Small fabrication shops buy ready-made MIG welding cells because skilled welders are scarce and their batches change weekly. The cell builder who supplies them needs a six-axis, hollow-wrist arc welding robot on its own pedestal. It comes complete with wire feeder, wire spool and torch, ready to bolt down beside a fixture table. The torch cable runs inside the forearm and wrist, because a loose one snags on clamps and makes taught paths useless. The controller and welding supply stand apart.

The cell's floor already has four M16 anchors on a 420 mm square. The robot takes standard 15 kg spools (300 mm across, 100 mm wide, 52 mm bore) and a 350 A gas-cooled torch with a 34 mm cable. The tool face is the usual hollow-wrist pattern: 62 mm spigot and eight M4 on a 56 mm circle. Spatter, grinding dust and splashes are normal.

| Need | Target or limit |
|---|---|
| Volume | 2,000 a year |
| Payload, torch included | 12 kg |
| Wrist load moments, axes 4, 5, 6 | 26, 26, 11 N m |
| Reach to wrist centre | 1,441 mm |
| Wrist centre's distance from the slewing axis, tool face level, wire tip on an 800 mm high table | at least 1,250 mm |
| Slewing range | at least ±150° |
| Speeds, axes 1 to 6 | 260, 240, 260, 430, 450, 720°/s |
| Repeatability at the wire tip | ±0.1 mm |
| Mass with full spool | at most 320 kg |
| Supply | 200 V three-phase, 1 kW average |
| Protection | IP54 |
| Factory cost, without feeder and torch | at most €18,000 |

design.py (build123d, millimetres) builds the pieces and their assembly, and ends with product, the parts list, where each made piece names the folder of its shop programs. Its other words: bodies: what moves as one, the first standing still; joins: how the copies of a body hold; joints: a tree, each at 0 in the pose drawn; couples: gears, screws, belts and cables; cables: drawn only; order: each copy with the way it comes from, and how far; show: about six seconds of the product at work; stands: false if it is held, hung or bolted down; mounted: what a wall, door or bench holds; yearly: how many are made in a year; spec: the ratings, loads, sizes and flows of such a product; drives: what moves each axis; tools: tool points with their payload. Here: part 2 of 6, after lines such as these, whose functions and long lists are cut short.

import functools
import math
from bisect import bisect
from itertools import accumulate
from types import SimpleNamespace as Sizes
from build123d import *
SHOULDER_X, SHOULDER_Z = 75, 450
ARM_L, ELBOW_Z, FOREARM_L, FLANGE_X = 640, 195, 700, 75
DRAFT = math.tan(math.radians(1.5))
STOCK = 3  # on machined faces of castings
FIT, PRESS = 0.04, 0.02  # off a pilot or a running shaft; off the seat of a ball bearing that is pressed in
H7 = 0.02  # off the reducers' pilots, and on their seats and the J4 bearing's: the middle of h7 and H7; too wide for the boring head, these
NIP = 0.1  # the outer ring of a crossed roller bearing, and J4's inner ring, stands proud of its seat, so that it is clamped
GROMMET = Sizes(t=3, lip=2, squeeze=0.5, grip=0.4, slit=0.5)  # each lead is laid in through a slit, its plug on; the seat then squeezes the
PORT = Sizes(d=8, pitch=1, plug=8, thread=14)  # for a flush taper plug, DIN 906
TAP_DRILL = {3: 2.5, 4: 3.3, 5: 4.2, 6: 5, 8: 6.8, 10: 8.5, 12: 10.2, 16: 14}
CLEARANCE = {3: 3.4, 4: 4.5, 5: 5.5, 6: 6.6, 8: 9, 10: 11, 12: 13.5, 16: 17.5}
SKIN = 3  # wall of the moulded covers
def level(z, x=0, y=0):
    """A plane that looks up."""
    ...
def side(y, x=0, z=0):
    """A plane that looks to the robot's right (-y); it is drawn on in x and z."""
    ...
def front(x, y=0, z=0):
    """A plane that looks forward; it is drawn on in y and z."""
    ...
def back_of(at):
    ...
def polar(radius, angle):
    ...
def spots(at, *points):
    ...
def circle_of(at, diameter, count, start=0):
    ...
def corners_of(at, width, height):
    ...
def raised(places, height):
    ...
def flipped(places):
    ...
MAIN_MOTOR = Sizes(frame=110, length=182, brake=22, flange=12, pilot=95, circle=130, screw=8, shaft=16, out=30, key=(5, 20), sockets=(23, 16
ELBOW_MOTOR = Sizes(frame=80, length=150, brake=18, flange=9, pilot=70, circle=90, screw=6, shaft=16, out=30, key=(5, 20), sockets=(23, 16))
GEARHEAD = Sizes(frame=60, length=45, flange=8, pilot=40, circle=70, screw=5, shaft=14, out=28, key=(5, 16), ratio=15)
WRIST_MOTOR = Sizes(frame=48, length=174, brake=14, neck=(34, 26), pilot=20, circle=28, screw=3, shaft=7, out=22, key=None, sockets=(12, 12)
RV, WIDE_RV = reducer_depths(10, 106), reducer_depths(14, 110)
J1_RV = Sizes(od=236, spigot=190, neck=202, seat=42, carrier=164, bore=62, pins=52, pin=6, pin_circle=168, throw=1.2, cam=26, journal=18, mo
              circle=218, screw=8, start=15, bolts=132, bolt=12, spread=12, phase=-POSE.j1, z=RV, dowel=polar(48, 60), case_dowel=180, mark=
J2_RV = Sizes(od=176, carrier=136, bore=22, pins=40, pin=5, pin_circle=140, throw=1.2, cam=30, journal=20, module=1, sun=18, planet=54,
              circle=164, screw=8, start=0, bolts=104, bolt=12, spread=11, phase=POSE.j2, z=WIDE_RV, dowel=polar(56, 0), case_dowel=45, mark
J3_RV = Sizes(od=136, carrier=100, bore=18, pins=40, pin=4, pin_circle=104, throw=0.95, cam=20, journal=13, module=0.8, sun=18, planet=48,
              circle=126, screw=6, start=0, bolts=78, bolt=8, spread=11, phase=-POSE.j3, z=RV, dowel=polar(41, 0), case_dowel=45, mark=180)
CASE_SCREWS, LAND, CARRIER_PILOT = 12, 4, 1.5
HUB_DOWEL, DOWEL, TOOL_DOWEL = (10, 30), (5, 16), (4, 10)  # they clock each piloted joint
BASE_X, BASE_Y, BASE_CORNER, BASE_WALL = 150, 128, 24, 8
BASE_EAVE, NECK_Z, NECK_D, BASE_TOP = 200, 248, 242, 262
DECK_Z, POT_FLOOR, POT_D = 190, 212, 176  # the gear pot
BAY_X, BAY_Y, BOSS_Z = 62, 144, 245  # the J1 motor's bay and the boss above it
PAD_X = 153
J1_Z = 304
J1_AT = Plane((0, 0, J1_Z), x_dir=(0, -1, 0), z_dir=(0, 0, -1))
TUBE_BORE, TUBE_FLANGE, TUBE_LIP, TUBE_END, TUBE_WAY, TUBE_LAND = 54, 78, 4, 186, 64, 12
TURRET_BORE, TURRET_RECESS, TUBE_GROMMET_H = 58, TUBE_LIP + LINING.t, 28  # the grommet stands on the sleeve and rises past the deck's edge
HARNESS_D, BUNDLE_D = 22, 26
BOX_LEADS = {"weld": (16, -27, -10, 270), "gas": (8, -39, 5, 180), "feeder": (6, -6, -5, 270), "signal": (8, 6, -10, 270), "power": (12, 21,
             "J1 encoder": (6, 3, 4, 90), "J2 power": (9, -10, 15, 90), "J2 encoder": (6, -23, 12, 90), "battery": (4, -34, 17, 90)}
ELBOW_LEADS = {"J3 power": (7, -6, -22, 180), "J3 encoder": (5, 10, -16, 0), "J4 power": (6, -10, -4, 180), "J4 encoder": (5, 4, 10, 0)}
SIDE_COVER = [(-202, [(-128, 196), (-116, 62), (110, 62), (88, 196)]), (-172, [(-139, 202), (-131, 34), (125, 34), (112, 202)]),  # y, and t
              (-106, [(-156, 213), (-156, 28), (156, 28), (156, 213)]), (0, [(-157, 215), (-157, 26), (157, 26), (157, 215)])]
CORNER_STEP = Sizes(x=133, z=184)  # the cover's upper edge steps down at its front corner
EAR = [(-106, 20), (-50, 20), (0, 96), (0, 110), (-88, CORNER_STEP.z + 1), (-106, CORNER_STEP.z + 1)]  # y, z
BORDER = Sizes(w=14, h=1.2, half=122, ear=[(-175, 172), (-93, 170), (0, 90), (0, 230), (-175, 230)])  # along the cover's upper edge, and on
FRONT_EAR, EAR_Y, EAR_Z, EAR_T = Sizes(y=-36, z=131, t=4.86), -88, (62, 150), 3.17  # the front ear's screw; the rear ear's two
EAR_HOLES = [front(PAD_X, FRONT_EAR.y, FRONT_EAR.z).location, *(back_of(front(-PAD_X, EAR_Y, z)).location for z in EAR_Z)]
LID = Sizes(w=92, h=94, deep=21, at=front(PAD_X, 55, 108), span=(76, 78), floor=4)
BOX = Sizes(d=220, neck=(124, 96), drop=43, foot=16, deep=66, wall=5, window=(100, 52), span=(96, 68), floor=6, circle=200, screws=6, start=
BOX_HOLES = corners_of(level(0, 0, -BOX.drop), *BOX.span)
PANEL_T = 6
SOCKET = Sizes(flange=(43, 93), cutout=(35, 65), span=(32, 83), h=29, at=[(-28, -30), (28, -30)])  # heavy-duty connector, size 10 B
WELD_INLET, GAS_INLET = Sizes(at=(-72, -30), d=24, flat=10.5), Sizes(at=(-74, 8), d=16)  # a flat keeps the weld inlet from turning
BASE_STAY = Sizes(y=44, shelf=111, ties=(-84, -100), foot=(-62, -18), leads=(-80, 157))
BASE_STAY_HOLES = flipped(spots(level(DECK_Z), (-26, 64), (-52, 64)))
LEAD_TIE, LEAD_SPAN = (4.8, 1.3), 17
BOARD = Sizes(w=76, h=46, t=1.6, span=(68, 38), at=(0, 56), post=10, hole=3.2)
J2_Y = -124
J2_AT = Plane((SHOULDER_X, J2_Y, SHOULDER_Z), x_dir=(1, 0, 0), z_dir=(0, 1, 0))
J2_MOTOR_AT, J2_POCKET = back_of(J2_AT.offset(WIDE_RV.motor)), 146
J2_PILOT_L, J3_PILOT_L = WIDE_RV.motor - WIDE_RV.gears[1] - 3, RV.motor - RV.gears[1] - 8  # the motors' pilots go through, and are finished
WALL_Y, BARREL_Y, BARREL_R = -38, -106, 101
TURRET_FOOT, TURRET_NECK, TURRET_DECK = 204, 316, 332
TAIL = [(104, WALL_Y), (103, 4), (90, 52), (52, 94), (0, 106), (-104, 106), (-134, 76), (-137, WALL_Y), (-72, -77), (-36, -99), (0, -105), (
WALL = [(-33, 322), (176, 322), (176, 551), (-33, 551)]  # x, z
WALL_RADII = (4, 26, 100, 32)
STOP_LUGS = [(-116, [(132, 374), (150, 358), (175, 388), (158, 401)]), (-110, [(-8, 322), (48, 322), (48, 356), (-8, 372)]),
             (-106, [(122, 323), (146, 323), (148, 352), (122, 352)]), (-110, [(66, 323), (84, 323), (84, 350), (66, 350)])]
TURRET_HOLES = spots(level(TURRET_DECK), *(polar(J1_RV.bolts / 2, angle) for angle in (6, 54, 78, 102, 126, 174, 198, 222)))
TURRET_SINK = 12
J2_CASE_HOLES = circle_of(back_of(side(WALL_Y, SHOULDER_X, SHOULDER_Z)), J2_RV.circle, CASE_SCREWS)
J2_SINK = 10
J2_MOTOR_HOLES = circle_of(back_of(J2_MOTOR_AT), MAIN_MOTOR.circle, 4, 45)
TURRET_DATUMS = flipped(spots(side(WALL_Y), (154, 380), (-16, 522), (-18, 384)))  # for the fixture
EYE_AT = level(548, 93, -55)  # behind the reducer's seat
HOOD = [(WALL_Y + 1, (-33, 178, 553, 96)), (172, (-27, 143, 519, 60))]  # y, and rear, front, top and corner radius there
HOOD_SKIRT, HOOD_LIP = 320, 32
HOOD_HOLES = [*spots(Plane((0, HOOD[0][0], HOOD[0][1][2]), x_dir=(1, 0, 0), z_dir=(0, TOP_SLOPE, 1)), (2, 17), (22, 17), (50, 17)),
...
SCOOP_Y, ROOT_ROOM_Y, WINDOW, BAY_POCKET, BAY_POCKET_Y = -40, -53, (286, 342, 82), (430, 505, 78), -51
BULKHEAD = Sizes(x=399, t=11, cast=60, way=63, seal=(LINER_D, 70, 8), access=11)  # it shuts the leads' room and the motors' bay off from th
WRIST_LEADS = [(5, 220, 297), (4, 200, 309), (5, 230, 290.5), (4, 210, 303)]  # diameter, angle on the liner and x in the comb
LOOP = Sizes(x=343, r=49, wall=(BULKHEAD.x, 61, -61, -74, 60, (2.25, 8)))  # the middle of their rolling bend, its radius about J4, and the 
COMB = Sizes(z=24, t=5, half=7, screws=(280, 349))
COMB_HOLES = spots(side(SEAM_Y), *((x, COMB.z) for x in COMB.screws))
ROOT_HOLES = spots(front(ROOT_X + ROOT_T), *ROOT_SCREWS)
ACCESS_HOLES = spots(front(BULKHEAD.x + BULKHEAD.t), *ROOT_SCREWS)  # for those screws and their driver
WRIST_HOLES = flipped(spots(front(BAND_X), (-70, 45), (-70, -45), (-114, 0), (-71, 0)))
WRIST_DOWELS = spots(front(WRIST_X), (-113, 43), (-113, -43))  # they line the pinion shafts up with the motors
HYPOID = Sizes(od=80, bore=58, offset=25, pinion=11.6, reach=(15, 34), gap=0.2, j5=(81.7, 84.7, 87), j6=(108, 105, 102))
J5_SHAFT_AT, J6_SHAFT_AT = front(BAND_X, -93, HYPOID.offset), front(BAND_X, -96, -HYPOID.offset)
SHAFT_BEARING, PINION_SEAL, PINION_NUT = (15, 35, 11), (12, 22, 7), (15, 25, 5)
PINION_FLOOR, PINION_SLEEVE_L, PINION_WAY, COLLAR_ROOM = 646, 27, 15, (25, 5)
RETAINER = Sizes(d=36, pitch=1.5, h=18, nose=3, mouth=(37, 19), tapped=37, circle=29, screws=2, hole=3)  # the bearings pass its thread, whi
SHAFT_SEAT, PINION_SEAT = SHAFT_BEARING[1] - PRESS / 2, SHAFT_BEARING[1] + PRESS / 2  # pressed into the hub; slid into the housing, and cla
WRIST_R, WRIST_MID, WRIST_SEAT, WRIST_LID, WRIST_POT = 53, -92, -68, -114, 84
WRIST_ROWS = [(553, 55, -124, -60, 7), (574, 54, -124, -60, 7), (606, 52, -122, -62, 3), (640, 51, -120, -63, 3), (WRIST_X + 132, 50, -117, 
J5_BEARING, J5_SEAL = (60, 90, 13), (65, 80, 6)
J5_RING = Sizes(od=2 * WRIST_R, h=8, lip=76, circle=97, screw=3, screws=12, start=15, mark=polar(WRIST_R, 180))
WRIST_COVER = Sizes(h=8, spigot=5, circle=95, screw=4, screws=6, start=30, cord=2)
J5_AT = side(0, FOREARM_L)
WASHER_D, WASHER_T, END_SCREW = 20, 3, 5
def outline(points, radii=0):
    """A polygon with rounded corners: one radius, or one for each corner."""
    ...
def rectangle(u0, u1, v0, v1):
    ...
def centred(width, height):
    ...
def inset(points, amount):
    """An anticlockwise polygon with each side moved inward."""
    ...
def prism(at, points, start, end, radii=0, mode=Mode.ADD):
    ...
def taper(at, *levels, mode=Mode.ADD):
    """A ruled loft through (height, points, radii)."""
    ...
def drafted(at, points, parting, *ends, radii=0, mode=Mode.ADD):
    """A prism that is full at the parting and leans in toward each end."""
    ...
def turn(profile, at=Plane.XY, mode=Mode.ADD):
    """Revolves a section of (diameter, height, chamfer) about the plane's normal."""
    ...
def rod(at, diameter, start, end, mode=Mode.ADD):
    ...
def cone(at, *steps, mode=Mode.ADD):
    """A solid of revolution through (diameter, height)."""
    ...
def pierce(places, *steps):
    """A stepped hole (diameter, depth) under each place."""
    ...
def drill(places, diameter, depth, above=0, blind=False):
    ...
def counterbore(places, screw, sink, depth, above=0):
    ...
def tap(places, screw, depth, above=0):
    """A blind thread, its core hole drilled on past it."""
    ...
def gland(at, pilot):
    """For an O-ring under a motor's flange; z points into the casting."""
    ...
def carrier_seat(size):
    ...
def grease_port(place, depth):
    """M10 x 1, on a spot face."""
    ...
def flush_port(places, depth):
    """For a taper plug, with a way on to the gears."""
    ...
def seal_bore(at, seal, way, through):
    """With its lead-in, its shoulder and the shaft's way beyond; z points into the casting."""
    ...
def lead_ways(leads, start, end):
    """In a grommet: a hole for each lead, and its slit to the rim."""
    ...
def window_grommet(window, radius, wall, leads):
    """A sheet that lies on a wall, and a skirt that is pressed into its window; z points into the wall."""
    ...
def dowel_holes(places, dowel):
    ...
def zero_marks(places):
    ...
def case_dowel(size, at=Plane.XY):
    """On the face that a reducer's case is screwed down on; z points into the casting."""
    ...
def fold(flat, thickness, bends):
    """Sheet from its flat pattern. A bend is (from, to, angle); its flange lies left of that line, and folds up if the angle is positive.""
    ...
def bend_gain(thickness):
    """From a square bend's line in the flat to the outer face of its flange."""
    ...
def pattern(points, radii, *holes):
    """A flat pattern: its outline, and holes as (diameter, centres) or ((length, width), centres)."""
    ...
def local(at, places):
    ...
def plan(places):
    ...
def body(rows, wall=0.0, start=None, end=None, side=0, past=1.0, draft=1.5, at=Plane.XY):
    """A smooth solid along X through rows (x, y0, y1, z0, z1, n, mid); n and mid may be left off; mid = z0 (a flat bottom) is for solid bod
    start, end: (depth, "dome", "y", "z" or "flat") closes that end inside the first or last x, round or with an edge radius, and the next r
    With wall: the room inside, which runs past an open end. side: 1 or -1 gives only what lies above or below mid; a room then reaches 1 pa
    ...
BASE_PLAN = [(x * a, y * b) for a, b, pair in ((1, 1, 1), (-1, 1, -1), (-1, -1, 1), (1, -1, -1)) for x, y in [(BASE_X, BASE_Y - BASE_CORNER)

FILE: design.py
BASE_SHELF = Sizes(x=(BASE_STAY.ties[1] - 10, BASE_STAY.ties[0] + 10), line=BASE_STAY.shelf - STAY_T + bend_gain(STAY_T))
BASE_STAY_TOP = DECK_Z - bend_gain(STAY_T)
BASE_STAY_BENDS = [(*((x, BASE_SHELF.line) for x in BASE_SHELF.x[::-1]), 90), (*((x, BASE_STAY_TOP) for x in BASE_STAY.foot), -90)]


def base_stay_flat():
    shelf = lambda y: BASE_SHELF.line - (BASE_STAY.y + STAY_T - y - bend_gain(STAY_T))
    foot = lambda y: BASE_STAY_TOP + (y - BASE_STAY.y - bend_gain(STAY_T))
    (x0, x1), (x2, x3), (x, z), edge, knee = BASE_SHELF.x, BASE_STAY.foot, BASE_STAY.leads, shelf(-TIE_SPAN / 2 - 7), DECK_Z - 15
    points = [(x0, edge), (x1, edge), (x1, BASE_STAY.shelf + 12), (x3, knee - 8), (x3, foot(72)), (x2, foot(72)), (x2, knee), (x0, knee)]
    return pattern(points, (4, 4, 4, 4, 4, 4, 2, 4), (CLEARANCE[6], [(u, foot(v)) for u, v in plan(BASE_STAY_HOLES)]),
                   (TIE_SLOT[::-1], [*((u, shelf(way * TIE_SPAN / 2)) for u in BASE_STAY.ties for way in (1, -1)), *((x, z + way * LEAD_SPAN / 2) for way in (1, -1))]))


def make_base_stay():
    with BuildPart() as stay:
        fold(base_stay_flat(), STAY_T, BASE_STAY_BENDS)
    return stay.part


@functools.cache
def side_cover_shapes():
    at, notch, step = Plane.XZ, rectangle(-BAY_X - 7, BAY_X + 7, -BAY_Y - 7, 0), rectangle(CORNER_STEP.x - 1, 180, CORNER_STEP.z - 1, 240)
    with BuildPart() as outside:
        prism(Plane.XY, rectangle(-BORDER.half, BORDER.half, -BASE_Y - BORDER.w, 0), BASE_EAVE, 230)
        prism(Plane.XY, inset(notch, -BORDER.w), BASE_EAVE, 230, 12 + BORDER.w)
        prism(Plane.YZ, BORDER.ear, CORNER_STEP.x - BORDER.w, 170)
        taper(at, *((-y, inset(points, -BORDER.h), 7 + BORDER.h) for y, points in SIDE_COVER), mode=Mode.INTERSECT)
        taper(at, *((-y, points, 7) for y, points in SIDE_COVER))
        drafted(at, step, 180, 100, radii=3, mode=Mode.SUBTRACT)
    with BuildPart() as room:
        taper(at, *((-y - SKIN * (k == 0) - (k == 3), inset(points, SKIN), 4) for k, (y, points) in enumerate(SIDE_COVER)))
        taper(at, *((-y - k, rectangle(points[0][0] + SKIN, points[3][0] - SKIN, 0, 230)) for k, (y, points) in enumerate(SIDE_COVER[2:])))
        drafted(at, inset(step, -SKIN), 180, 100, radii=3 + SKIN, mode=Mode.SUBTRACT)
        prism(Plane.XY, inset(BASE_PLAN, -2.5), 0, 230)
        land = [(PAD_X - 0.55, -110), (170, -110), (170, FRONT_EAR.y + 9), (PAD_X + 0.25, FRONT_EAR.y + 9)]  # under the front screw
        prism(Plane.XY, land, FRONT_EAR.z - 7, FRONT_EAR.z + 7, mode=Mode.SUBTRACT)
        prism(Plane.XY, notch, 0, 230, 12)
        for way, ear in ((1, EAR), (-1, [EAR[0], (-70, 20), (-70, 170), EAR[-1]])):
            with BuildSketch(Plane.YZ) as rest:
                add(outline(rectangle(EAR[0][0] + 0.5, 5, 10, 230)))
                add(outline(ear), mode=Mode.SUBTRACT)
            extrude(rest.sketch, 170, dir=(way, 0, 0))
    return outside.part, room.part


def make_side_cover():
    outside, room = side_cover_shapes()
    with BuildPart() as cover:
        add(outside)
        add(room, mode=Mode.SUBTRACT)
        drill(EAR_HOLES, CLEARANCE[5], 1, above=6)
    return cover.part


@functools.cache
def battery_lid_shapes():
    rim = rectangle(-LID.w / 2, LID.w / 2, -LID.h / 2, LID.h / 2)
    screws = corners_of(level(LID.floor), *LID.span)
    with BuildPart() as outside:
        drafted(Plane.XY, rim, 0, LID.deep, radii=4)
        fillet(outside.faces().sort_by(Axis.Z)[-1].edges(), 3)
        for x, y in plan(screws):
            wells = rectangle(*sorted((x - math.copysign(5, x), x * 2)), *sorted((y - math.copysign(5, y), y * 2)))
            drafted(Plane.XY, inset(wells, -0.5), LID.deep + 1, LID.floor, radii=5, mode=Mode.SUBTRACT)
    with BuildPart() as room:
        drafted(Plane.XY, inset(rim, SKIN), 0, LID.deep - SKIN, radii=1.5)
        for x, y in plan(screws):
            wells = rectangle(*sorted((x - math.copysign(5, x), x * 2)), *sorted((y - math.copysign(5, y), y * 2)))
            drafted(Plane.XY, inset(wells, -0.5 - SKIN), LID.deep + 1, -1, radii=5 + SKIN, mode=Mode.SUBTRACT)
        with Locations(*corners_of(Plane.XY, *LID.span)):
            Cylinder(CLEARANCE[4] / 2, 2 * LID.floor)
    return outside.part, room.part


def make_battery_lid():
    outside, room = battery_lid_shapes()
    with BuildPart() as lid:
        add(outside)
        add(room, mode=Mode.SUBTRACT)
    return lid.part


@functools.cache
def connector_box_shapes():
    rim, floor, neck = BOX.deep + 2, BOX.foot + BOX.wall, level(0, 0, -BOX.drop)
    foot, window = (rectangle(-w / 2, w / 2, -h / 2, h / 2) for w, h in (BOX.neck, BOX.window))
    with BuildPart() as room:
        cone(Plane.XY, (BOX.d - 2 * BOX.wall - 4, floor, 3), (BOX.d - 2 * BOX.wall, rim + 1))
        for place in circle_of(Plane.XY, BOX.circle + 3, BOX.screws, BOX.start):
            cone(Plane(place), (17, floor - 1), (14, rim + 2), mode=Mode.SUBTRACT)
        taper(neck, (-1, window, 10), (BOX.floor, inset(window, -0.3), 10))
        taper(neck, (BOX.floor, inset(foot, BOX.wall), 11), (floor + 1, inset(foot, BOX.wall - 1), 11))
    with BuildPart() as box:
        cone(Plane.XY, (BOX.d - 4, BOX.foot, 4), (BOX.d, rim))
        taper(neck, (0, foot, 16), (BOX.foot + 1, inset(foot, -1), 16))
    return box.part, room.part


def make_connector_box():
    outside, room = connector_box_shapes()
    with BuildPart() as box:
        add(outside)
        add(room, mode=Mode.SUBTRACT)
        rod(Plane.XY, BOX.d + 10, BOX.deep, BOX.deep + 5, Mode.SUBTRACT)
        drill(raised(BOX_HOLES, BOX.floor), CLEARANCE[6], BOX.floor)
        tap(circle_of(level(BOX.deep), BOX.circle, BOX.screws, BOX.start), 5, 12)
    return box.part


def make_box_grommet():  # it shuts the sockets and the board off from the base's hollow
    return window_grommet(BOX.window, 10, BOX.floor, [(d, x, -y, -heading) for d, x, y, heading in BOX_LEADS.values()])


PANEL_THREADS = [(4, [place for x, y in SOCKET.at for place in corners_of(level(PANEL_T, x, y), *SOCKET.span)]), (3, corners_of(level(PANEL_T, *BOARD.at), *BOARD.span)),
                 (5, spots(level(PANEL_T), (62, 28)))]  # sockets, board and earth stud


def panel_flat():
    with BuildSketch() as panel:
        Circle(BOX.d / 2)
        with PolarLocations(BOX.circle / 2, BOX.screws, BOX.start):
            Circle(CLEARANCE[5] / 2, mode=Mode.SUBTRACT)
        with Locations(*SOCKET.at):
            RectangleRounded(*SOCKET.cutout, 2, mode=Mode.SUBTRACT)
        for inlet in (WELD_INLET, GAS_INLET):
            with Locations(inlet.at):
                Circle(inlet.d / 2 + 0.25, mode=Mode.SUBTRACT)
        with Locations(WELD_INLET.at):
            add(outline(rectangle(WELD_INLET.flat + 0.25, WELD_INLET.d / 2 + 1, -8, 8)))
    return panel.sketch


def make_connector_panel():
    with BuildPart() as panel:
        extrude(panel_flat(), PANEL_T)
        for screw, places in PANEL_THREADS:
            drill(places, screw, PANEL_T)
    return panel.part


def make_battery_board():
    with BuildPart() as board:
        with BuildSketch():
            Rectangle(BOARD.w, BOARD.h)
            with GridLocations(*BOARD.span, 2, 2):
                Circle(BOARD.hole / 2, mode=Mode.SUBTRACT)
        extrude(amount=BOARD.t)
    return board.part


# ---------------------------------------------------------------- Turret
def hood_section(y, inward=0, floor=300):
    """The hood's outline at y, as a level of a taper on Plane.XZ."""
    (y0, near), (y1, far) = HOOD
    rear, nose, top, radius = (a + (b - a) * (y - y0) / (y1 - y0) for a, b in zip(near, far))
    return -y, rectangle(rear + inward, nose - inward, floor + (y - y0) * DRAFT, top - inward), (0, 0, radius - inward, max(30 - inward, 8))


@functools.cache
def turret_outside():
    axis = side(0, SHOULDER_X, SHOULDER_Z)
    with BuildPart() as turret:
        prism(Plane.XY, TAIL, J1_Z - STOCK - 4, TURRET_DECK + 4, [0, 60, 60, 60, 60, 20, 20, 0, 60, 60, 60, 60, 60])
        with BuildSketch(Plane.YZ.offset(-200)) as section:  # draft above and below the foot
            Polygon((WALL_Y, J1_Z - 6), (110, J1_Z - 2), (110, TURRET_DECK - 2), (WALL_Y, TURRET_DECK + 2), (-110, TURRET_DECK), (-110, J1_Z - 4), align=None)
        extrude(section.sketch, 400, dir=(1, 0, 0), mode=Mode.INTERSECT)
        taper(Plane.XZ, (-WALL_Y, WALL, WALL_RADII), (-WALL_Y + 12, inset(WALL, 0.5), WALL_RADII), (-WALL_Y + 18, inset(WALL, 6), (4, 22, 94, 28)))
        cone(axis, (2 * BARREL_R - 3, -WALL_Y), (2 * BARREL_R - 6, -BARREL_Y - 9), (2 * BARREL_R - 18, -BARREL_Y))
        taper(Plane.XZ, (-WALL_Y, [(-31, 325), (140, 325), (150, 400), (-22, 440)], 4), (84, [(-20, 326.5), (126, 326.5), (140, 400), (-14, 430)], 4), (98, [(4, 327), (104, 327), (120, 400), (0, 420)], 4))
        taper(Plane.XZ, (-WALL_Y, [(0, 500), (140, 500), (128, 550.5), (-2, 550.5)], 4), (101, [(10, 520), (134, 520), (126, 549), (4, 549)], 4))
        for y, points in STOP_LUGS:
            drafted(Plane.XZ, inset(points, (y - WALL_Y) * DRAFT), -WALL_Y, -y, radii=3)
        # the lip under the hood and the motor's boss
        with BuildPart(mode=Mode.PRIVATE) as lip:
            taper(Plane.XZ, hood_section(WALL_Y, SKIN + 0.1, 345), hood_section(WALL_Y + HOOD_LIP, SKIN + 0.1, 345))
            within = [(-60, 330), (164.5, 330), (164.5, 539.5), (-7, 539.5), (-7, 560), (-60, 560)]
            taper(Plane.XZ, *((-WALL_Y - y, inset(within, -y / HOOD_LIP), (0, 0, 84, 0, 0, 0)) for y in (0, HOOD_LIP)), mode=Mode.SUBTRACT)
        add(lip.part)
        half = MAIN_MOTOR.frame / 2 + 2
        drafted(axis, rectangle(-half, half, -half, half), -WALL_Y, -J2_MOTOR_AT.origin.Y - STOCK, radii=12)
    return turret.part


@functools.cache
def turret_room():
    """The reducer's pocket as cast."""
    with BuildPart() as room:
        step, floor = WIDE_RV.case[1] - STOCK, WIDE_RV.gears[1] + 4
        cone(J2_AT, (J2_RV.od - 5, 0), (J2_RV.od - 8, step), (J2_POCKET, step), (J2_POCKET - 1, WIDE_RV.gears[0]), (J2_POCKET - 10, floor), (88, floor), (86, WIDE_RV.motor + 30))
    return room.part


def make_turret():
    with BuildPart() as turret:
        add(turret_outside())
        add(turret_room(), mode=Mode.SUBTRACT)
        # the round foot, with the carrier's pilot and the cable tube's bore and recess
        rim, pilot, seat = J1_Z - CARRIER_PILOT, carrier_seat(J1_RV), J2_RV.od + H7
        turn([(0, J1_Z - 10), (400, J1_Z - 10), (400, TURRET_NECK), (TURRET_FOOT, TURRET_NECK), (TURRET_FOOT, rim), (pilot, rim), (pilot, J1_Z), (TUBE_FLANGE, J1_Z), (TUBE_FLANGE, J1_Z + TURRET_RECESS),
              (TURRET_BORE, J1_Z + TURRET_RECESS), (TURRET_BORE, TURRET_DECK + 4), (0, TURRET_DECK + 4)], mode=Mode.SUBTRACT)
        counterbore(TURRET_HOLES, J1_RV.bolt, TURRET_SINK, TURRET_DECK - J1_Z, above=4)
        drill(flipped(CRANE_HOLES), 8, 20)
        cone(J2_AT, (seat + 2, 0), (seat + 2, BARREL_Y - J2_Y), (seat, BARREL_Y - J2_Y + 1), (seat, WIDE_RV.case[1]), mode=Mode.SUBTRACT)
        counterbore(J2_CASE_HOLES, J2_RV.screw, J2_SINK, 40, above=0.01)
        prism(J2_MOTOR_AT, rectangle(-58, 58, -58, 58), -STOCK - 1, 0, mode=Mode.SUBTRACT)
        rod(J2_MOTOR_AT, MAIN_MOTOR.pilot, 0, J2_PILOT_L, Mode.SUBTRACT)
        gland(J2_MOTOR_AT, MAIN_MOTOR.pilot)
        tap(J2_MOTOR_HOLES, MAIN_MOTOR.screw, 15)
        drill(TURRET_DATUMS, 6.8, 80)
        tap(STAY_HOLES, 6, 12)
        rod(LEAD_CLIP_AT, LEAD_CLIP.seat, 0, 5, Mode.SUBTRACT)
        tap([LEAD_CLIP_AT.location], LEAD_CLIP.screw, 11)
        rod(EYE_AT, 26, 0, 5, Mode.SUBTRACT)
        tap([EYE_AT.location], 10, 19)
        drill(raised(HOOD_HOLES, -SKIN), 5, 18)
        flush_port(*J2_OUTLET)
        flush_port(*J2_INLET)
        dowel_holes(spots(J1_AT, J1_RV.dowel), HUB_DOWEL)
        dowel_holes(flipped(case_dowel(J2_RV, J2_AT)), DOWEL)
        zero_marks(TURRET_MARK)
    return turret.part


J2_OUTLET = spots(level(550), (55, -55)), 36  # for grease
J2_INLET = flipped(spots(side(WALL_Y, SHOULDER_X, SHOULDER_Z), polar(66.5, 255))), PORT.thread + 2
TURRET_MARK = spots(J1_AT.offset(CARRIER_PILOT), polar(TURRET_FOOT / 2, J1_RV.mark))


@functools.cache
def hood_shapes():
    (y0, _), (y1, _) = HOOD
    with BuildPart() as outside:
        taper(Plane.XZ, hood_section(y0), hood_section(y1))
        fillet([edge for edge in outside.faces().sort_by(Axis.Y)[-1].edges() if edge.center().Z > 310], 9)
    with BuildPart() as room:
        taper(Plane.XZ, hood_section(y0 - 1, SKIN, 290), hood_section(y1 - SKIN, SKIN, 290))
        fillet([edge for edge in room.faces().sort_by(Axis.Y)[-1].edges() if edge.center().Z > 300], 9 - SKIN)
        prism(Plane.XZ, [(-50, 280), (200, 280), (200, HOOD_SKIRT), (116, HOOD_SKIRT), (106, TURRET_DECK + 4), (-50, TURRET_DECK + 4)], -y1 - 1, -y0 + 1)
        prism(Plane.YZ, [(y0 - 1, 330), (130, 330), (126, 474), (y0 - 1, 480)], -50, 0, (0, 0, 25, 0))  # the harness leaves at the rear
    return outside.part, room.part


def make_turret_hood():
    outside, room = hood_shapes()
    with BuildPart() as hood:
        add(outside)
        add(room, mode=Mode.SUBTRACT)
        drill(HOOD_HOLES, CLEARANCE[5], 5, above=1)
    return hood.part


STAY_DROP, STAY_HALF, STAY_SKEW = 26, 24, 25  # the cables cross the stay aslant
STAY_BENDS = [(*((way * STAY_HALF, bend_gain(STAY_T) - STAY_DROP) for way in (1, -1)), 90)]


def stay_flat():
    middle, (v, u) = 2 * bend_gain(STAY_T) - STAY_DROP - STAY_TIE, polar(TIE_SPAN / 2, STAY_SKEW)
    points = [(STAY_HALF, 12), (-STAY_HALF, 12), (-STAY_HALF, -STAY_DROP - 6), (-u, middle + v + 4), (-STAY_HALF, middle - v - 4), (6 - u, middle - v - 13), (STAY_HALF, middle + v + 2)]
    return pattern(points, 4, (CLEARANCE[6], local(STAY_AT, STAY_HOLES)), (TIE_SLOT[1], [(way * u, middle + way * v) for way in (1, -1)]))


def make_harness_stay():
    with BuildPart() as stay:
        fold(stay_flat(), STAY_T, STAY_BENDS)
    return stay.part


# The spool's crane is drawn in the turret's x and z, and its flat looks to the robot's right.
CRANE_AT = side(CRANE_Y + CRANE_T)
CRANE_FOOT = TURRET_NECK - CRANE_T + bend_gain(CRANE_T)
CRANE_TOP = NOZZLE_AT.origin.Z - bend_gain(CRANE_T)
CRANE_BENDS = [((-76, CRANE_FOOT), (-150, CRANE_FOOT), 90), ((-268, CRANE_TOP), (-232, CRANE_TOP), -90)]
HUB_SCREWS = circle_of(back_of(SPOOL_AT.offset(CRANE_Y - SPOOL.y)), 44, 3, 90)


def crane_flat():
    foot = lambda y: CRANE_FOOT - (CRANE_Y + CRANE_T - y - bend_gain(CRANE_T))
    tab = lambda y: CRANE_TOP + (y - CRANE_Y - bend_gain(CRANE_T))
    points = [(-150, foot(6)), (-108, foot(6)), (-76, foot(92)), (-76, 440), (-232, 592), (-232, tab(288)), (-268, tab(288)), (-268, 560), (-186, 420), (-150, 345)]
    return pattern(points, (5, 5, 5, 30, 5, 5, 5, 5, 30, 5), (CLEARANCE[8], [(x, foot(y)) for x, y in plan(CRANE_HOLES)]), (12.5, [(NOZZLE_AT.origin.X, tab(NOZZLE_AT.origin.Y))]),
                   (CLEARANCE[6], [(place.position.X, place.position.Z) for place in HUB_SCREWS]))


def make_spool_crane():
    with BuildPart() as crane:
        fold(crane_flat(), CRANE_T, CRANE_BENDS)
    return crane.part


# ---------------------------------------------------------------- Lower arm
ARM_AT = Plane((0, 0, 0), x_dir=(0, 0, 1), z_dir=(0, 1, 0))

ARM_LOFT = dict(rows=[(z, rear, nose, outer, inner, ARM_FULLNESS, ARM_MID) for z, rear, nose, inner, outer in ARM_ROWS], start=(82, "z"), end=(66, "z"), at=ARM_AT)
CLAMP_SEAT = rectangle(-8, 16, -48, 48)
THUMB = [(0, -18), (-13, -28), (-9, -90), (90, -90), (64, -52)]  # the scoop in the shoulder's hub
ARM_PORT = back_of(side(-124, -86, 340))  # the core's middle print


def carrier_bolts(size):
    return spots(Plane.XY, *(polar(size.bolts / 2, 60 + 120 * k + way * size.spread) for k in range(3) for way in (1, -1)))


def hub_depth(y, flange):
    return max(flange, y - ARM_ROWS[-1][3] + ARM_WALL)


def hub_plane(z, y):
    return Plane((0, y, z), x_dir=(1, 0, 0), z_dir=(0, 1, 0))


ARM_MARKS = [hub_plane(z, y).location * Pos(*polar(d / 2 - 0.5, size.mark), CARRIER_PILOT) for (z, y, size, _), d in zip(HUBS, HUB_D)]
DOGS = [(J2_DOG, J2_DOG_SINK), (J3_DOG, J3_DOG_SINK)]
STOP_SEATS = [back_of(dog.offset(sink)).location for dog, sink in DOGS]


@functools.cache
def arm_outside():
    with BuildPart() as arm:
        add(body(**ARM_LOFT))
        for (z, y, *_), d in zip(HUBS, HUB_D):
            cone(hub_plane(z, y), (d - 8, ARM_MID - y - 6), (d, ARM_MID - y), (d - 2, STOCK))
        for lug in CLAMP_HOLES:
            taper(side(0, lug.position.X, lug.position.Z), *((-y, inset(rectangle(-LUG_D / 2, 40, -LUG_D / 2, LUG_D / 2), abs(y - ARM_MID) * DRAFT), 7) for y in (CLAMP_Y + 2, ARM_MID, LUG_Y)))
        for at in CLAMPS:
            drafted(at, inset(CLAMP_SEAT, -0.5), 15, 0, mode=Mode.SUBTRACT)
        cone(J2_DOG, (DOG_BOSS, -2), (DOG_BOSS + 1, J2_Y - ARM_MID), (DOG_BOSS, J2_Y - ARM_MID + 8))
        face, (foot_y, foot) = J3_DOG.origin.Y, J3_LUG_FOOT
        taper(J3_DOG, *((face - y, inset(J3_LUG, abs(y - ARM_MID) * DRAFT - 0.9), (6, 18, 18, 6)) for y in (face + 2, ARM_MID, J3_LUG_END)), (face - foot_y, foot, 6))
        cone(ARM_PORT, (58, -10), (56, 3))
        cone(side(DIMPLE_Y, 0, ARM_L), (DIMPLE_D - 14, 0), (DIMPLE_D + 14, 14), mode=Mode.SUBTRACT)
        taper(Plane.XZ, (184, THUMB, 8), (212, inset(THUMB, -9), 14), mode=Mode.SUBTRACT)
    return arm.part


@functools.cache
def arm_room():
    with BuildPart() as room:
        add(body(wall=ARM_WALL, **ARM_LOFT))
        for z, y, size, flange in HUBS:
            rod(hub_plane(z, y), size.od + 10 * (z == 0), -flange, 10, Mode.SUBTRACT)
        cone(J2_DOG, (DOG_D + 26, 0), (DOG_D + 18, J2_DOG_SINK + 4), (DOG_D, J2_DOG_SINK + 27), mode=Mode.SUBTRACT)
        cone(side(DIMPLE_Y + ARM_WALL, 0, ARM_L), (DIMPLE_D - 8, 0), (DIMPLE_D + 32, 20), mode=Mode.SUBTRACT)
        taper(Plane.XZ, (184 - ARM_WALL, inset(THUMB, -6), 12), (212, inset(THUMB, -17), 22), mode=Mode.SUBTRACT)
        for z, y, *_ in HUBS:
            cone(hub_plane(z, y), (HUB_PORT - 3, ARM_MID - y - 16), (HUB_PORT - 5, STOCK + 25))
        cone(ARM_PORT, (37, -16), (35, 28))
    return room.part


def make_lower_arm():
    with BuildPart() as arm:
        add(arm_outside())
        add(arm_room(), mode=Mode.SUBTRACT)
        for z, y, size, flange in HUBS:
            at = hub_plane(z, y)
            cone(at, (HUB_PORT, -5), (HUB_PORT, 0), (carrier_seat(size), 0), (carrier_seat(size), CARRIER_PILOT), (size.od - 2, CARRIER_PILOT), (size.od - 2, STOCK + 1), mode=Mode.SUBTRACT)
            drill([at.location * place for place in carrier_bolts(size)], size.bolt, hub_depth(y, flange) + 4)
            dowel_holes(spots(at, size.dowel), HUB_DOWEL)
        zero_marks(ARM_MARKS)
        for dog, sink in DOGS:
            cone(dog, (DOG_BOSS + 3, -3), (DOG_BOSS + 3, 0), (DOG_D + 1, 0), (DOG_D, 0.5), (DOG_D, sink), mode=Mode.SUBTRACT)
        tap(STOP_SEATS, DOG_SCREW, 18)
        tap(CLAMP_HOLES, 6, 14)
        drill(CLAMP_HOLES, TAP_DRILL[6], CLAMP_Y - LUG_Y)
        cone(ARM_PORT, (CORE_PLUG.d, 1 - CORE_PLUG.h), (CORE_PLUG.d, 1), (60, 1), (60, 4), mode=Mode.SUBTRACT)
    return arm.part


def clamp_flat():
    half, reach = CLAMP_SPAN / 2 + 8, CLAMP_TIE + TIE_SPAN / 2 + 7
    points = [(-7, -half), (9, -half), (24, -16), (reach, -16), (reach, 16), (24, 16), (9, half), (-7, half)]
    return pattern(points, 4, (CLEARANCE[6], [(0, -CLAMP_SPAN / 2), (0, CLAMP_SPAN / 2)]), (TIE_SLOT, [(CLAMP_TIE + way * TIE_SPAN / 2, 0) for way in (1, -1)]))


def make_harness_clamp():
    with BuildPart() as clamp:
        extrude(clamp_flat(), CLAMP_T)
    return clamp.part


# ---------------------------------------------------------------- Elbow
ROLL_AXIS = front(0, 0, ELBOW_Z)


@functools.cache
def elbow_outside():
    with BuildPart() as elbow:
        cone(ROLL_AXIS, (2 * ROLL_R - 20, ROLL_REAR - 2), (2 * ROLL_R - 3, ROLL_REAR + 7), (2 * ROLL_R, 150), (2 * ROLL_R, 186), (2 * ROLL_R - 9, 214),
             (2 * ROLL_R - 22, ROLL_FRONT - 2), (2 * ROLL_R - 34, ROLL_FRONT + 1))
        prism(Plane.XY, [(ROLL_REAR - 1, 0), (ROLL_REAR + 2, -110), (ROLL_FRONT - 2.5, -110), (ROLL_FRONT + 0.5, 0), (ROLL_FRONT - 2.5, 110), (ROLL_REAR + 2, 110)], 0, 320, mode=Mode.INTERSECT)
        taper(Plane.XZ, *((-y, [(98 + d, 240), (214 - d, 240), (206 - d, top), (103 + d, top)], 4) for y, d, top in ((72, 4, 256), (32, 1, CREST_Z - 1), (0, 0, CREST_Z), (-32, 1, CREST_Z - 1), (-72, 4, 256))))
        prism(Plane.XY, [(60, ELBOW_BACK), (LOBE[0][0] + 1, ELBOW_BACK), (LOBE[0][0] + 3, 120), (60, 120)], 0, 320, mode=Mode.SUBTRACT)  # room for the J4 motor
        taper(Plane.XZ, (0, LINK, 6), (-ELBOW_EDGE, inset(LINK, -ELBOW_EDGE * DRAFT), 6), (-ELBOW_SIDE, inset(LINK, 11), 5))
        drafted(Plane.XZ, [(75, -63), *LINK[2:6], (100, 76), (75, 60)], 0, -ELBOW_BACK, radii=6)
        cone(side(0), (2 * HUB_R - 0.5, -J3_MOTOR_AT.origin.Y - STOCK), (2 * HUB_R, 0), (2 * HUB_R - 4, -ELBOW_SIDE + 2, 1.5))
        taper(Plane.XZ, (0, LOBE, 6), (-LOBE_Y, LOBE_TIP, 6))
        drafted(Plane.XZ, rectangle(26, 110, 40, FEEDER_Z + STOCK + 1), 0, 62, radii=4)
        for a, b in SIDE_BOSSES:
            along = Vector(b) - Vector(a)
            pad = Plane(side(0, *a).origin, x_dir=(along.X, 0, along.Y), z_dir=(0, -1, 0))
            drafted(pad, rectangle(-11, along.length + 11, -11, 11), 50, 90, radii=9.5)
        cone(side(0, *J3_STOP), (26, 50), (23, 104))
    return elbow.part


@functools.cache
def elbow_room():
    with BuildPart() as room:
        cone(ROLL_AXIS, (2 * ROLL_R - 26, ROLL_REAR + 14), (2 * ROLL_R - 2 * ELBOW_WALL - 2, ROLL_REAR + 20), (2 * ROLL_R - 2 * ELBOW_WALL - 2, 168), (2 * ROLL_R - 26, 174))
        cone(ROLL_AXIS, (0, ROLL_REAR - 42), (LINER_D - 6, ROLL_REAR - 41), (LINER_D - 6, 172), (J4_BORE + 14, 172), (J4_BORE + 14, J4_X + J4_POT_FLOOR + STOCK),
             (J4_POT - 6, J4_X + J4_POT_FLOOR + STOCK), (J4_POT - 6, ROLL_FRONT + 40), (0, ROLL_FRONT + 42))
        prism(Plane.XY, rectangle(0, J4_PAD_AT.origin.X + J4_PAD_WALL, ELBOW_BACK - ELBOW_WALL + 1, 200), 0, 320, mode=Mode.SUBTRACT)  # the wall beside the J4 motor runs on under its pad
        hollow = [(82, -47), (217, 37), (225, 54), (225, 104), (174, 104), (174, 150), (109, 150), (109, 52), (82, 40)]
        taper(Plane.XZ, (-ELBOW_BACK + ELBOW_WALL, hollow, 4), (-ELBOW_EDGE - 4, hollow, 4), (-ELBOW_SIDE - ELBOW_WALL, inset(hollow, 7), 2))
        cone(side(ELBOW_SIDE + ELBOW_WALL, *SIDE_BOSSES[0][0]), *zip(INNER_BOSS.d, (-INNER_BOSS.h, 0)), mode=Mode.SUBTRACT)
        drafted(WINDOW_AT, inset(centred(*ELBOW_WINDOW), 2), ELBOW_WALL + 2, -30, radii=WINDOW_R - 2)
    return room.part


@functools.cache
def elbow_pocket():
    """The J3 reducer's pocket as cast."""
    with BuildPart() as room:
        cone(J3_AT, (J3_RV.od - 5, -10), (J3_RV.od - 8, RV.case[1] - STOCK), (109, RV.case[1] - STOCK), (107, RV.gears[1] + 4), (64, RV.gears[1] + 12), (62, RV.motor + 30))
    return room.part


def make_elbow_housing():
    with BuildPart() as elbow:
        add(elbow_outside())
        add([elbow_room(), elbow_pocket()], mode=Mode.SUBTRACT)
        mouth, seat = ELBOW_SIDE - 2 - J3_Y, J3_RV.od + H7
        cone(J3_AT, (seat + 7, mouth - 5), (seat + 7, mouth - 2.5), (seat, mouth + 1), (seat, RV.case[1]), mode=Mode.SUBTRACT)
        cone(J3_MOTOR_AT, (2 * HUB_R, -STOCK - 1), (2 * HUB_R, 0), (ELBOW_MOTOR.pilot, 0), (ELBOW_MOTOR.pilot, J3_PILOT_L), mode=Mode.SUBTRACT)
        counterbore(J3_CASE_HOLES, J3_RV.screw, J3_SINK, RV.motor - RV.case[1] + 1)
        gland(J3_MOTOR_AT, ELBOW_MOTOR.pilot)
        tap(J3_MOTOR_HOLES, ELBOW_MOTOR.screw, 13)
        # the J4 bearing's seat, the gear pot and the rear seal's bore
        od, width = J4_BEARING[1] + H7, J4_BEARING[2]
        cone(J4_AT, (J4_REAR_SEAL[1], J4_POT_FLOOR - J4_REAR_SEAL[2]), (J4_REAR_SEAL[1], J4_POT_FLOOR, 0.5), (J4_POT, J4_POT_FLOOR), (J4_POT, -width), (od, -width), (od, -0.5 - NIP), (od + 1, -NIP),
             (J4_RING.od + 2, -NIP), (J4_RING.od + 2, 8), mode=Mode.SUBTRACT)
        tap(circle_of(J4_AT, J4_RING.circle, J4_RING.screws, J4_RING.start), 5, 11)
        prism(front(J4_PAD_AT.origin.X), rectangle(*J4_MOTOR_PAD), -15, 0, 10, Mode.SUBTRACT)
        cone(ECCENTRIC_AT, (ECCENTRIC.od, 0), (ECCENTRIC.od, ECCENTRIC.h), (GEARHEAD.pilot, ECCENTRIC.h), (GEARHEAD.pilot, 32), mode=Mode.SUBTRACT)
        gland(ECCENTRIC_AT, ECCENTRIC.od)
        tap(J4_MOTOR_HOLES, GEARHEAD.screw, 10)
        cone(ROLL_AXIS, (LINER.collar + 3, ROLL_REAR - 8), (LINER.collar + 3, ROLL_REAR), (LINER.seat - 2 * FIT, ROLL_REAR, 1), (LINER.seat - 2 * FIT, ROLL_REAR + 20), mode=Mode.SUBTRACT)
        rod(KEEPER_AT, WASHER_D + 2, 0, 3, Mode.SUBTRACT)
        drill([KEEPER_AT.location], END_SCREW, 15)
        prism(side(LOBE_Y - 2), rectangle(170, 240, 110, 230), -5, 0, mode=Mode.SUBTRACT)
        tap(COWL_HOLES, 5, 10)
        prism(Plane.XZ, rectangle(20, 99, FEEDER_Z, FEEDER_Z + 12), -1, 64, (0, 10, 0, 0), Mode.SUBTRACT)
        tap(FEEDER_PAD_HOLES, 6, 14)
        tap(SIDE_HOLES, 6, 9)
        drill(SIDE_DATUMS, TAP_DRILL[6], 145)
        drill(ELBOW_DATUMS, 5, 140)
        drill(CHIN_HOLES + GUIDE_HOLES, 4, 14, above=0.2)
        drill(spots(CHIN_AT, (36, 0)), 24, 16, above=0.2)
        rod(front(*HARNESS_WAY_AT.origin), HARNESS_WAY, -12, 2, Mode.SUBTRACT)
        prism(WINDOW_AT, centred(*ELBOW_WINDOW), -1, ELBOW_WALL + 1, WINDOW_R, Mode.SUBTRACT)
        for place, depth in zip(ELBOW_PLUGS, (28, 22)):
            grease_port(place, depth)
        flush_port(*J4_CROSS_PORT)
        flush_port(*J3_PORTS)
        dowel_holes(flipped(case_dowel(J3_RV, J3_AT)), DOWEL)
    return elbow.part


J4_INLET = Vector(0, 50, 100 - ELBOW_Z)
ELBOW_PLUGS = [front(ROLL_FRONT - 2.5, J4_INLET.Y, ELBOW_Z + J4_INLET.Z).location, J4_AT.location * Pos(91, 0, 1)]  # J4's grease inlet and outlet
J4_CROSS_PORT = [Plane(Vector(206, 0, ELBOW_Z) + J4_INLET.normalized() * 120.5, z_dir=J4_INLET).location], 57  # from that inlet into the gear pot
J3_PORTS = circle_of(back_of(J3_MOTOR_AT), 98, 2, 105), 38  # J3's inlet and outlet
DATUM_PLUGS = [*raised(SIDE_DATUMS, -9), *raised(ELBOW_DATUMS, -3), *raised(flipped(SIDE_DATUMS), 127.5), *raised(flipped(ELBOW_DATUMS[:1]), 132)]  # in the fixture's holes


def make_elbow_grommet():  # it shuts the elbow's hollow off from the cowl
    return window_grommet(ELBOW_WINDOW, WINDOW_R, ELBOW_WALL - 1, ELBOW_LEADS.values())


@functools.cache
def cowl_shapes():
    y0, y1 = COWL[0][0], COWL[-1][0]
    with BuildPart() as outside:
        taper(Plane.XZ, *((-y, points, 7) for y, points in COWL))
        for place in COWL_HOLES:
            cone(Plane(place), (12, SKIN), (15, y1 - LOBE_Y + 4), mode=Mode.SUBTRACT)
    with BuildPart() as room:
        taper(Plane.XZ, *((-y + (k == 0) + SKIN * (k == 2), inset(points, SKIN), 4) for k, (y, points) in enumerate(COWL)))
        taper(Plane.XZ, (-y0 + 1, rectangle(173, 240, 70, 240), 0), (-LOBE_Y + 2, rectangle(175, 240, 124, 240), 0))
        prism(Plane.XY, [(102, y0 - 1), (146, y0 - 1), (144, 152), (104, 152)], 10, 45, (0, 0, 8, 8))  # for the J3 motor's leads
        for place in COWL_HOLES:
            cone(Plane(place), (17, 0), (20, y1 - LOBE_Y + 4), mode=Mode.SUBTRACT)
            rod(Plane(place), CLEARANCE[5], -1, SKIN + 1)
    return outside.part, room.part


def make_motor_cowl():
    outside, room = cowl_shapes()
    with BuildPart() as cowl:
        add(outside)
        add(room, mode=Mode.SUBTRACT)
    return cowl.part


def screw_wells(points, height, outside):
    """Wells down to the rim's level for M4 screws: their hollows in a cover's outside, or their walls and holes in its room."""
    for point in points:
        at = level(0, *point)
        cone(at, (9 if outside else 14, SKIN * outside - 1 * (not outside)), (10.5 if outside else 15.5, height + 2), mode=Mode.SUBTRACT)
        if not outside:
            rod(at, CLEARANCE[4], -1, SKIN + 1)


CHIN_SOCKET = Plane((CHIN.l / 2 - 0.4, 0, 17), x_dir=(0, 1, 0), z_dir=(1, 0, DRAFT))


@functools.cache
def chin_shapes():
    rim, shapes = rectangle(-CHIN.l / 2, CHIN.l / 2, -CHIN.w / 2, CHIN.w / 2), []
    for wall in (0, SKIN):
        with BuildPart() as shape:
            drafted(Plane.XY, inset(rim, wall), 0, CHIN.high, radii=6 - wall)
            prism(Plane.XZ, [(-CHIN.l / 2 - 1, CHIN.low - wall), (CHIN.l / 2 - 22, CHIN.high - wall), (CHIN.l, CHIN.high - wall), (CHIN.l, 60), (-CHIN.l / 2 - 1, 60)], -40, 40, mode=Mode.SUBTRACT)
            screw_wells(local(CHIN_AT, CHIN_HOLES), CHIN.high, not wall)
            if wall:
                cone(level(CHIN.high, CHIN.lead), (6, -SKIN - 1), (5.6, 1))
        shapes.append(shape.part)
    return shapes


def make_junction_cover():
    outside, room = chin_shapes()
    with BuildPart() as cover:
        add(outside)
        add(room, mode=Mode.SUBTRACT)
        drill([CHIN_SOCKET.location], 20.5, 5, above=1)
    return cover.part


GUIDE_GLAND = Plane((HARNESS_BUSH.body - GUIDE.w / 2 - 0.5, 5, HARNESS_BUSH.axis), x_dir=(0, 1, 0), z_dir=(-1, 0, 0))  # on the harness's axis; y points at the elbow


def gland_section(more, foot):
    """A U that is open toward the elbow, as a level of a prism on GUIDE_GLAND."""
    radius = HARNESS_BUSH.d / 2 + more
    flare = (foot + radius) * DRAFT
    return [(-radius, -radius), (radius, -radius), (radius + flare, foot), (-radius - flare, foot)], (radius - 0.5, radius - 0.5, 0, 0)


@functools.cache
def guide_shapes():
    half, shapes = GUIDE.w / 2, []
    for wall in (0, SKIN):
        with BuildPart() as shape:
            points = inset(rectangle(-half, half, -GUIDE.below - 4, half + 2), wall)
            drafted(Plane.XY, points, 0, GUIDE.h - wall, radii=(7 - wall, 7 - wall, half - 3 - wall, half - 3 - wall))
            if not wall:
                fillet(shape.faces().sort_by(Axis.Z)[-1].edges(), 4)
            drafted(Plane.XY, inset(GUIDE.step, -wall), GUIDE.h + 1, -1 if wall else SKIN, radii=5 + wall, mode=Mode.SUBTRACT)
            for point in local(GUIDE_AT, GUIDE_HOLES) * bool(wall):
                rod(level(0, *point), CLEARANCE[4], -1, SKIN + 1)
            if wall:
                points, radii = gland_section(0, HARNESS_BUSH.axis)
                prism(GUIDE_GLAND, points, -1, HARNESS_BUSH.body + 1, radii)
        shapes.append(shape.part)
    return shapes


def make_harness_guide():
    outside, room = guide_shapes()
    with BuildPart() as guide:
        add(outside)
        add(room, mode=Mode.SUBTRACT)
    return guide.part


def make_harness_bush():
    """Slit, it is laid round the harness and tied on; the guide presses it on the elbow, and its flange takes the harness's pull."""
    size, squeeze = HARNESS_BUSH, GROMMET.squeeze
    with BuildPart() as bush:
        for more, start, end in ((squeeze, 0, size.body), (GROMMET.lip, -size.flange, 0)):
            points, radii = gland_section(more, size.axis + squeeze)
            prism(Plane.XY, points, start, end, radii)
        rod(Plane.XY, size.d, size.body, size.body + size.spigot)
        lead_ways([(HARNESS_D, 0, 0, 90)], -size.flange, size.body + size.spigot)
    return bush.part


SHELF_LINE = SHELF_SIDE + bend_gain(SHELF_T)
SHELF_TAIL = Sizes(x=-422, y=(-16, 32), tie=108, span=BUNDLE_D + 2)  # it turns up, and the bundle is tied to it
TAIL_LINE, TAIL_Y = SHELF_TAIL.x + bend_gain(SHELF_T), sum(SHELF_TAIL.y) / 2
SHELF_BENDS = [((-48, SHELF_LINE), (-290, SHELF_LINE), -90), ((-230, 88), (-60, 88), -90), (*((TAIL_LINE, y) for y in SHELF_TAIL.y), 90)]


def shelf_flat():
    drop = lambda z: SHELF_LINE - (FEEDER_Z + SHELF_T - z - bend_gain(SHELF_T))
    slots, (right, left) = TAIL_LINE - (SHELF_TAIL.tie - FEEDER_Z - bend_gain(SHELF_T)), SHELF_TAIL.y
    points = [(89, -57), (89, 34), (-10, 34), (-60, 76), (-60, 122), (-230, 122), (-230, 76), (-300, left), (slots - 11, left), (slots - 11, right), (-390, right), (-290, -56), (-290, drop(52)),
              (-230, drop(52)), (-120, drop(18)), (-80, drop(18)), (-48, drop(61)), (-48, -57)]
    return pattern(points, [4, 4, 4, 2, 4, 4, 2, 4, 4, 4, 4, 2, 4, 4, 4, 4, 0, 2], (CLEARANCE[6], plan(FEEDER_PAD_HOLES + FEEDER_HOLES)),
                   ((TIE_SLOT[1], SHELF_T), [(slots, TAIL_Y + way * SHELF_TAIL.span / 2) for way in (1, -1)]))


def make_feeder_shelf():
    with BuildPart() as shelf:
        fold(shelf_flat(), SHELF_T, SHELF_BENDS)
    return shelf.part


# ---------------------------------------------------------------- Forearm and wrist
FOREARM_AT = Plane((0, 0, 0), x_dir=(1, 0, 0), z_dir=(0, 1, 0))
BAND_Y = WRIST_ROWS[0][2]


@functools.cache
def forearm_outside():
    with BuildPart() as forearm:
        add(body([(x, -top, -bottom, right, left, n, 0) for x, top, bottom, right, left, n in FOREARM_ROWS], at=FOREARM_AT))
        prism(Plane.XY, [(ROOT_X - 5, 0), (ROOT_X - 3, SEAM_Y - STOCK), (600, SEAM_Y - STOCK), (600, 75), (ROOT_X - 3, 75)], -100, 100, mode=Mode.INTERSECT)
        band = [(SCOOP_Y, BAND_Z + 1.9, 3), (BAND_Y + 14, BAND_Z + 0.3, 1.4), (BAND_Y + 4, BAND_Z - 4, 1.1), (BAND_Y, BAND_Z - 14, 1)]
        taper(Plane.XZ, *((-y, rectangle(BAND_X - 1 - more, WRIST_X + 1 + more, -z, z)) for y, z, more in band))
        x0, x1, height = BAY_POCKET
        drafted(Plane.XZ, rectangle(x0, x1, -height / 2, height / 2), STOCK + 1 - SEAM_Y, -BAY_POCKET_Y, radii=14, mode=Mode.SUBTRACT)
    return forearm.part


@functools.cache
def forearm_room():
    x0, x1, height = WINDOW
    with BuildPart() as room:
        rows = [(max(x, ROOT_X + ROOT_T + 2), -top + FOREARM_WALL, -bottom - FOREARM_WALL, SCOOP_Y - 3 if x > BULKHEAD.x else ROOT_ROOM_Y, left - FOREARM_WALL, (n[0], min(n[1], 4)), 0)
                for x, top, bottom, _, left, n in sorted([*FOREARM_ROWS[1:], LOOP.wall])]
        add(body(rows[:-1] + [(BAND_X - 6, *rows[-1][1:])], at=FOREARM_AT))
        turn([(BULKHEAD.cast, 0), (200, 0), (200, BULKHEAD.t), (BULKHEAD.cast, BULKHEAD.t)], front(BULKHEAD.x), Mode.SUBTRACT)
        prism(Plane.XZ, SCOOP, -80, -SCOOP_Y)
        drafted(Plane.XZ, rectangle(x0, x1, -height / 2, height / 2), 30, -SEAM_Y + 30, radii=14)
        cone(front(0), (0, ROOT_X - 44), (J4_BORE - 6, ROOT_X - 43), (J4_BORE - 6, ROOT_X + 30))
    return room.part


def make_forearm():
    with BuildPart() as forearm:
        add(forearm_outside())
        add(forearm_room(), mode=Mode.SUBTRACT)
        prism(side(SEAM_Y), rectangle(200, BAND_X, -100, 100), 0, 80, mode=Mode.SUBTRACT)
        prism(front(WRIST_X), rectangle(-140, 0, -80, 80), 0, 10, mode=Mode.SUBTRACT)
        cone(front(ROOT_X), (160, -10), (160, 0), (ROOT_PILOT, 0, 0.5), (ROOT_PILOT, 3.5), (J4_BORE, 3.5), (J4_BORE, ROOT_T), (104, ROOT_T), (104, ROOT_T + 4), mode=Mode.SUBTRACT)
        drill(ROOT_HOLES, CLEARANCE[6], ROOT_T)
        seal_bore(front(BULKHEAD.x), BULKHEAD.seal, BULKHEAD.way, BULKHEAD.t)
        drill(ACCESS_HOLES, BULKHEAD.access, BULKHEAD.t)
        zero_marks(FOREARM_MARK)
        tap(SHELL_HOLES, 4, 9)
        drill(COMB_HOLES, 4, 16)
        drill(WRIST_HOLES, CLEARANCE[6], WRIST_X - BAND_X)
        dowel_holes(WRIST_DOWELS + flipped(spots(front(ROOT_X), ROOT_DOWEL)), DOWEL)
        for at in (J5_SHAFT_AT, J6_SHAFT_AT):
            rod(at, WRIST_MOTOR.pilot, 0, WRIST_X - BAND_X, Mode.SUBTRACT)
            counterbore(wrist_motor_holes(at), WRIST_MOTOR.screw, 6, WRIST_X - BAND_X)
    return forearm.part


FOREARM_MARK = flipped(spots(front(ROOT_X), (0, FOREARM_ROWS[0][2])))


def comb_flat():
    """Each lead is pushed through a slot that is narrower than it, and the hole grips its sheath."""
    with BuildSketch() as comb:
        add(pattern(rectangle(COMB.screws[0] - 6, COMB.screws[1] + 6, -COMB.half, COMB.half), 3, (CLEARANCE[4], [(x, 0) for x in COMB.screws])))
        for k, (d, _, x) in enumerate(WRIST_LEADS):
            with Locations((x, comb_row(k))):
                Circle(d / 2, mode=Mode.SUBTRACT)
            add(outline(rectangle(x - 0.35 * d, x + 0.35 * d, *sorted((comb_row(k), 3 * comb_row(k))))), mode=Mode.SUBTRACT)
    return comb.sketch


def comb_row(k):
    """Neighbours go into opposite edges."""
    return (COMB.half - 3.5) * (-1) ** sum(x > WRIST_LEADS[k][2] for *_, x in WRIST_LEADS)


def make_lead_comb():
    with BuildPart() as comb:
        extrude(comb_flat(), COMB.t)
    return comb.part


def wrist_motor_holes(at):
    return circle_of(at.offset(WRIST_X - BAND_X), WRIST_MOTOR.circle, 4, 45)


@functools.cache
def forearm_cover_shapes():
    at = Plane((0, SEAM_Y, 0), x_dir=(1, 0, 0), z_dir=(0, -1, 0))
    rows = [(x, -half, half, outer - SEAM_Y, SEAM_Y - outer, SHELL_FULLNESS, 0) for x, half, outer in SHELL_ROWS]
    wells = [(Plane(place), math.copysign(1, place.position.Z)) for place in SHELL_HOLES]
    ends = lambda wall, past: [(rows[0][0] + wall, SEAM_Y + 2), (rows[0][0] + wall + 2, SEAM_Y - 70), (rows[-1][0] + past - 1, SEAM_Y - 70), (rows[-1][0] + past, SEAM_Y + 2)]
    with BuildPart() as outside:
        add(body([(rows[0][0] - 1, *rows[0][1:]), *rows[1:-1], (rows[-1][0] + 1, *rows[-1][1:])], side=1, at=at))
        prism(Plane.XY, ends(0, 0), -100, 100, mode=Mode.INTERSECT)
        for well, way in wells:
            taper(well, (SEAM_Y - SHELL_SEAT, rectangle(-4.5, 4.5, *sorted((-4.5 * way, 20 * way))), 4.4), (70, rectangle(-5.5, 5.5, *sorted((-5.5 * way, 20 * way))), 5.4), mode=Mode.SUBTRACT)
    with BuildPart() as room:
        add(body(rows, SKIN, side=1, past=2, at=at))
        prism(Plane.XY, ends(SKIN, 5), -100, 100, mode=Mode.INTERSECT)
        for well, way in wells:
            taper(well, (-2, rectangle(-5, 5, *sorted((-5 * way, 20 * way))), 4.9), (SEAM_Y - SHELL_SEAT - SKIN, rectangle(-7, 7, *sorted((-7 * way, 20 * way))), 6.9),
                  (70, rectangle(-8, 8, *sorted((-8 * way, 20 * way))), 7.9), mode=Mode.SUBTRACT)
            cone(well, (CLEARANCE[4] + 0.6, -1), (CLEARANCE[4], SEAM_Y - SHELL_SEAT + 1))
    return outside.part, room.part


def make_forearm_cover():
    outside, room = forearm_cover_shapes()
    with BuildPart() as cover:
        add(outside)
        add(room, mode=Mode.SUBTRACT)
    return cover.part

def wrist_slide():
    """Cores the two shafts' bores."""
    with BuildPart() as slide:
        for at in (J5_SHAFT_AT, J6_SHAFT_AT):
            cone(at, (SHAFT_BEARING[1] - 3, 0), (SHAFT_BEARING[1] - 7, PINION_FLOOR - BAND_X - 3))
        prism(front(BAND_X, WRIST_MID), rectangle(-10, 6, -HYPOID.offset, HYPOID.offset), 0, 10)
    return slide.part


@functools.cache
def wrist_shapes():
    with BuildPart() as wrist:
        add(body([(x, -half, half, outer, inner, n, WRIST_MID) for x, half, outer, inner, n in WRIST_ROWS], at=FOREARM_AT))
        prism(Plane.XY, [(WRIST_X - 3.5, WRIST_MID), (WRIST_X - 2, WRIST_MID - 40), (FOREARM_L, WRIST_MID - 40), (FOREARM_L, WRIST_MID + 40), (WRIST_X - 2, WRIST_MID + 40)], -60, 60, mode=Mode.INTERSECT)
        cone(J5_AT, (2 * WRIST_R - 1, -WRIST_SEAT - 2), (2 * WRIST_R + 1, -WRIST_MID), (2 * WRIST_R - 1, -WRIST_LID + 2))
    with BuildPart() as room:
        cone(J5_AT, (WRIST_POT - 7, 50), (WRIST_POT - 3, 130))
    return wrist.part, room.part


def make_wrist_housing():
    outside, room = wrist_shapes()
    with BuildPart() as wrist:
        add(outside)
        add([room, wrist_slide()], mode=Mode.SUBTRACT)
        prism(front(WRIST_X), rectangle(-140, -40, -80, 80), -10, 0, mode=Mode.SUBTRACT)
        _, od, width = J5_BEARING
        cone(J5_AT, (2 * WRIST_R + 2, 50), (2 * WRIST_R + 2, NIP - WRIST_SEAT), (od, NIP - WRIST_SEAT, 0.5), (od, width - WRIST_SEAT), (WRIST_POT, width - WRIST_SEAT),
             (WRIST_POT, -WRIST_LID, 1), (2 * WRIST_R + 2, -WRIST_LID), (2 * WRIST_R + 2, 140), mode=Mode.SUBTRACT)
        tap(flipped(circle_of(J5_AT.offset(-WRIST_SEAT), J5_RING.circle, J5_RING.screws, J5_RING.start)), J5_RING.screw, 8)
        tap(circle_of(J5_AT.offset(-WRIST_LID), WRIST_COVER.circle, WRIST_COVER.screws, WRIST_COVER.start), WRIST_COVER.screw, 7.3)
        tap(raised(WRIST_HOLES, BAND_X - WRIST_X), 6, 12)
        dowel_holes(flipped(WRIST_DOWELS), DOWEL)
        floor, (room, deep) = PINION_FLOOR - WRIST_X, COLLAR_ROOM
        pierce(PINION_BORES, (RETAINER.mouth[0] + 1, 0), (RETAINER.mouth[0], 0.5), RETAINER.mouth, (RETAINER.d, RETAINER.mouth[1]), (RETAINER.d, RETAINER.tapped),
               (PINION_SEAT, RETAINER.tapped), (PINION_SEAT, floor), (room, floor), (room, floor + deep),
               (PINION_WAY, floor + deep), (PINION_WAY, FOREARM_L - WRIST_X - 24))
        flush_port(*WRIST_INLET)
        flush_port(*WRIST_OUTLET)
        drill(*WRIST_DUCT, above=2)
    return wrist.part


PINION_BORES = [back_of(at.offset(WRIST_X - BAND_X)).location for at in (J5_SHAFT_AT, J6_SHAFT_AT)]
WRIST_INLET = [side(-120, 640).location], 24  # for grease, behind the cover
WRIST_OUTLET = [back_of(level(-WRIST_R - 0.5, FOREARM_L, WRIST_MID)).location], PORT.thread + 3
WRIST_DUCT = [Plane((FOREARM_L - WRIST_POT / 2, -106, 0), z_dir=(3, -1, 0)).location], 4, 18.5  # from that inlet into the gear pot
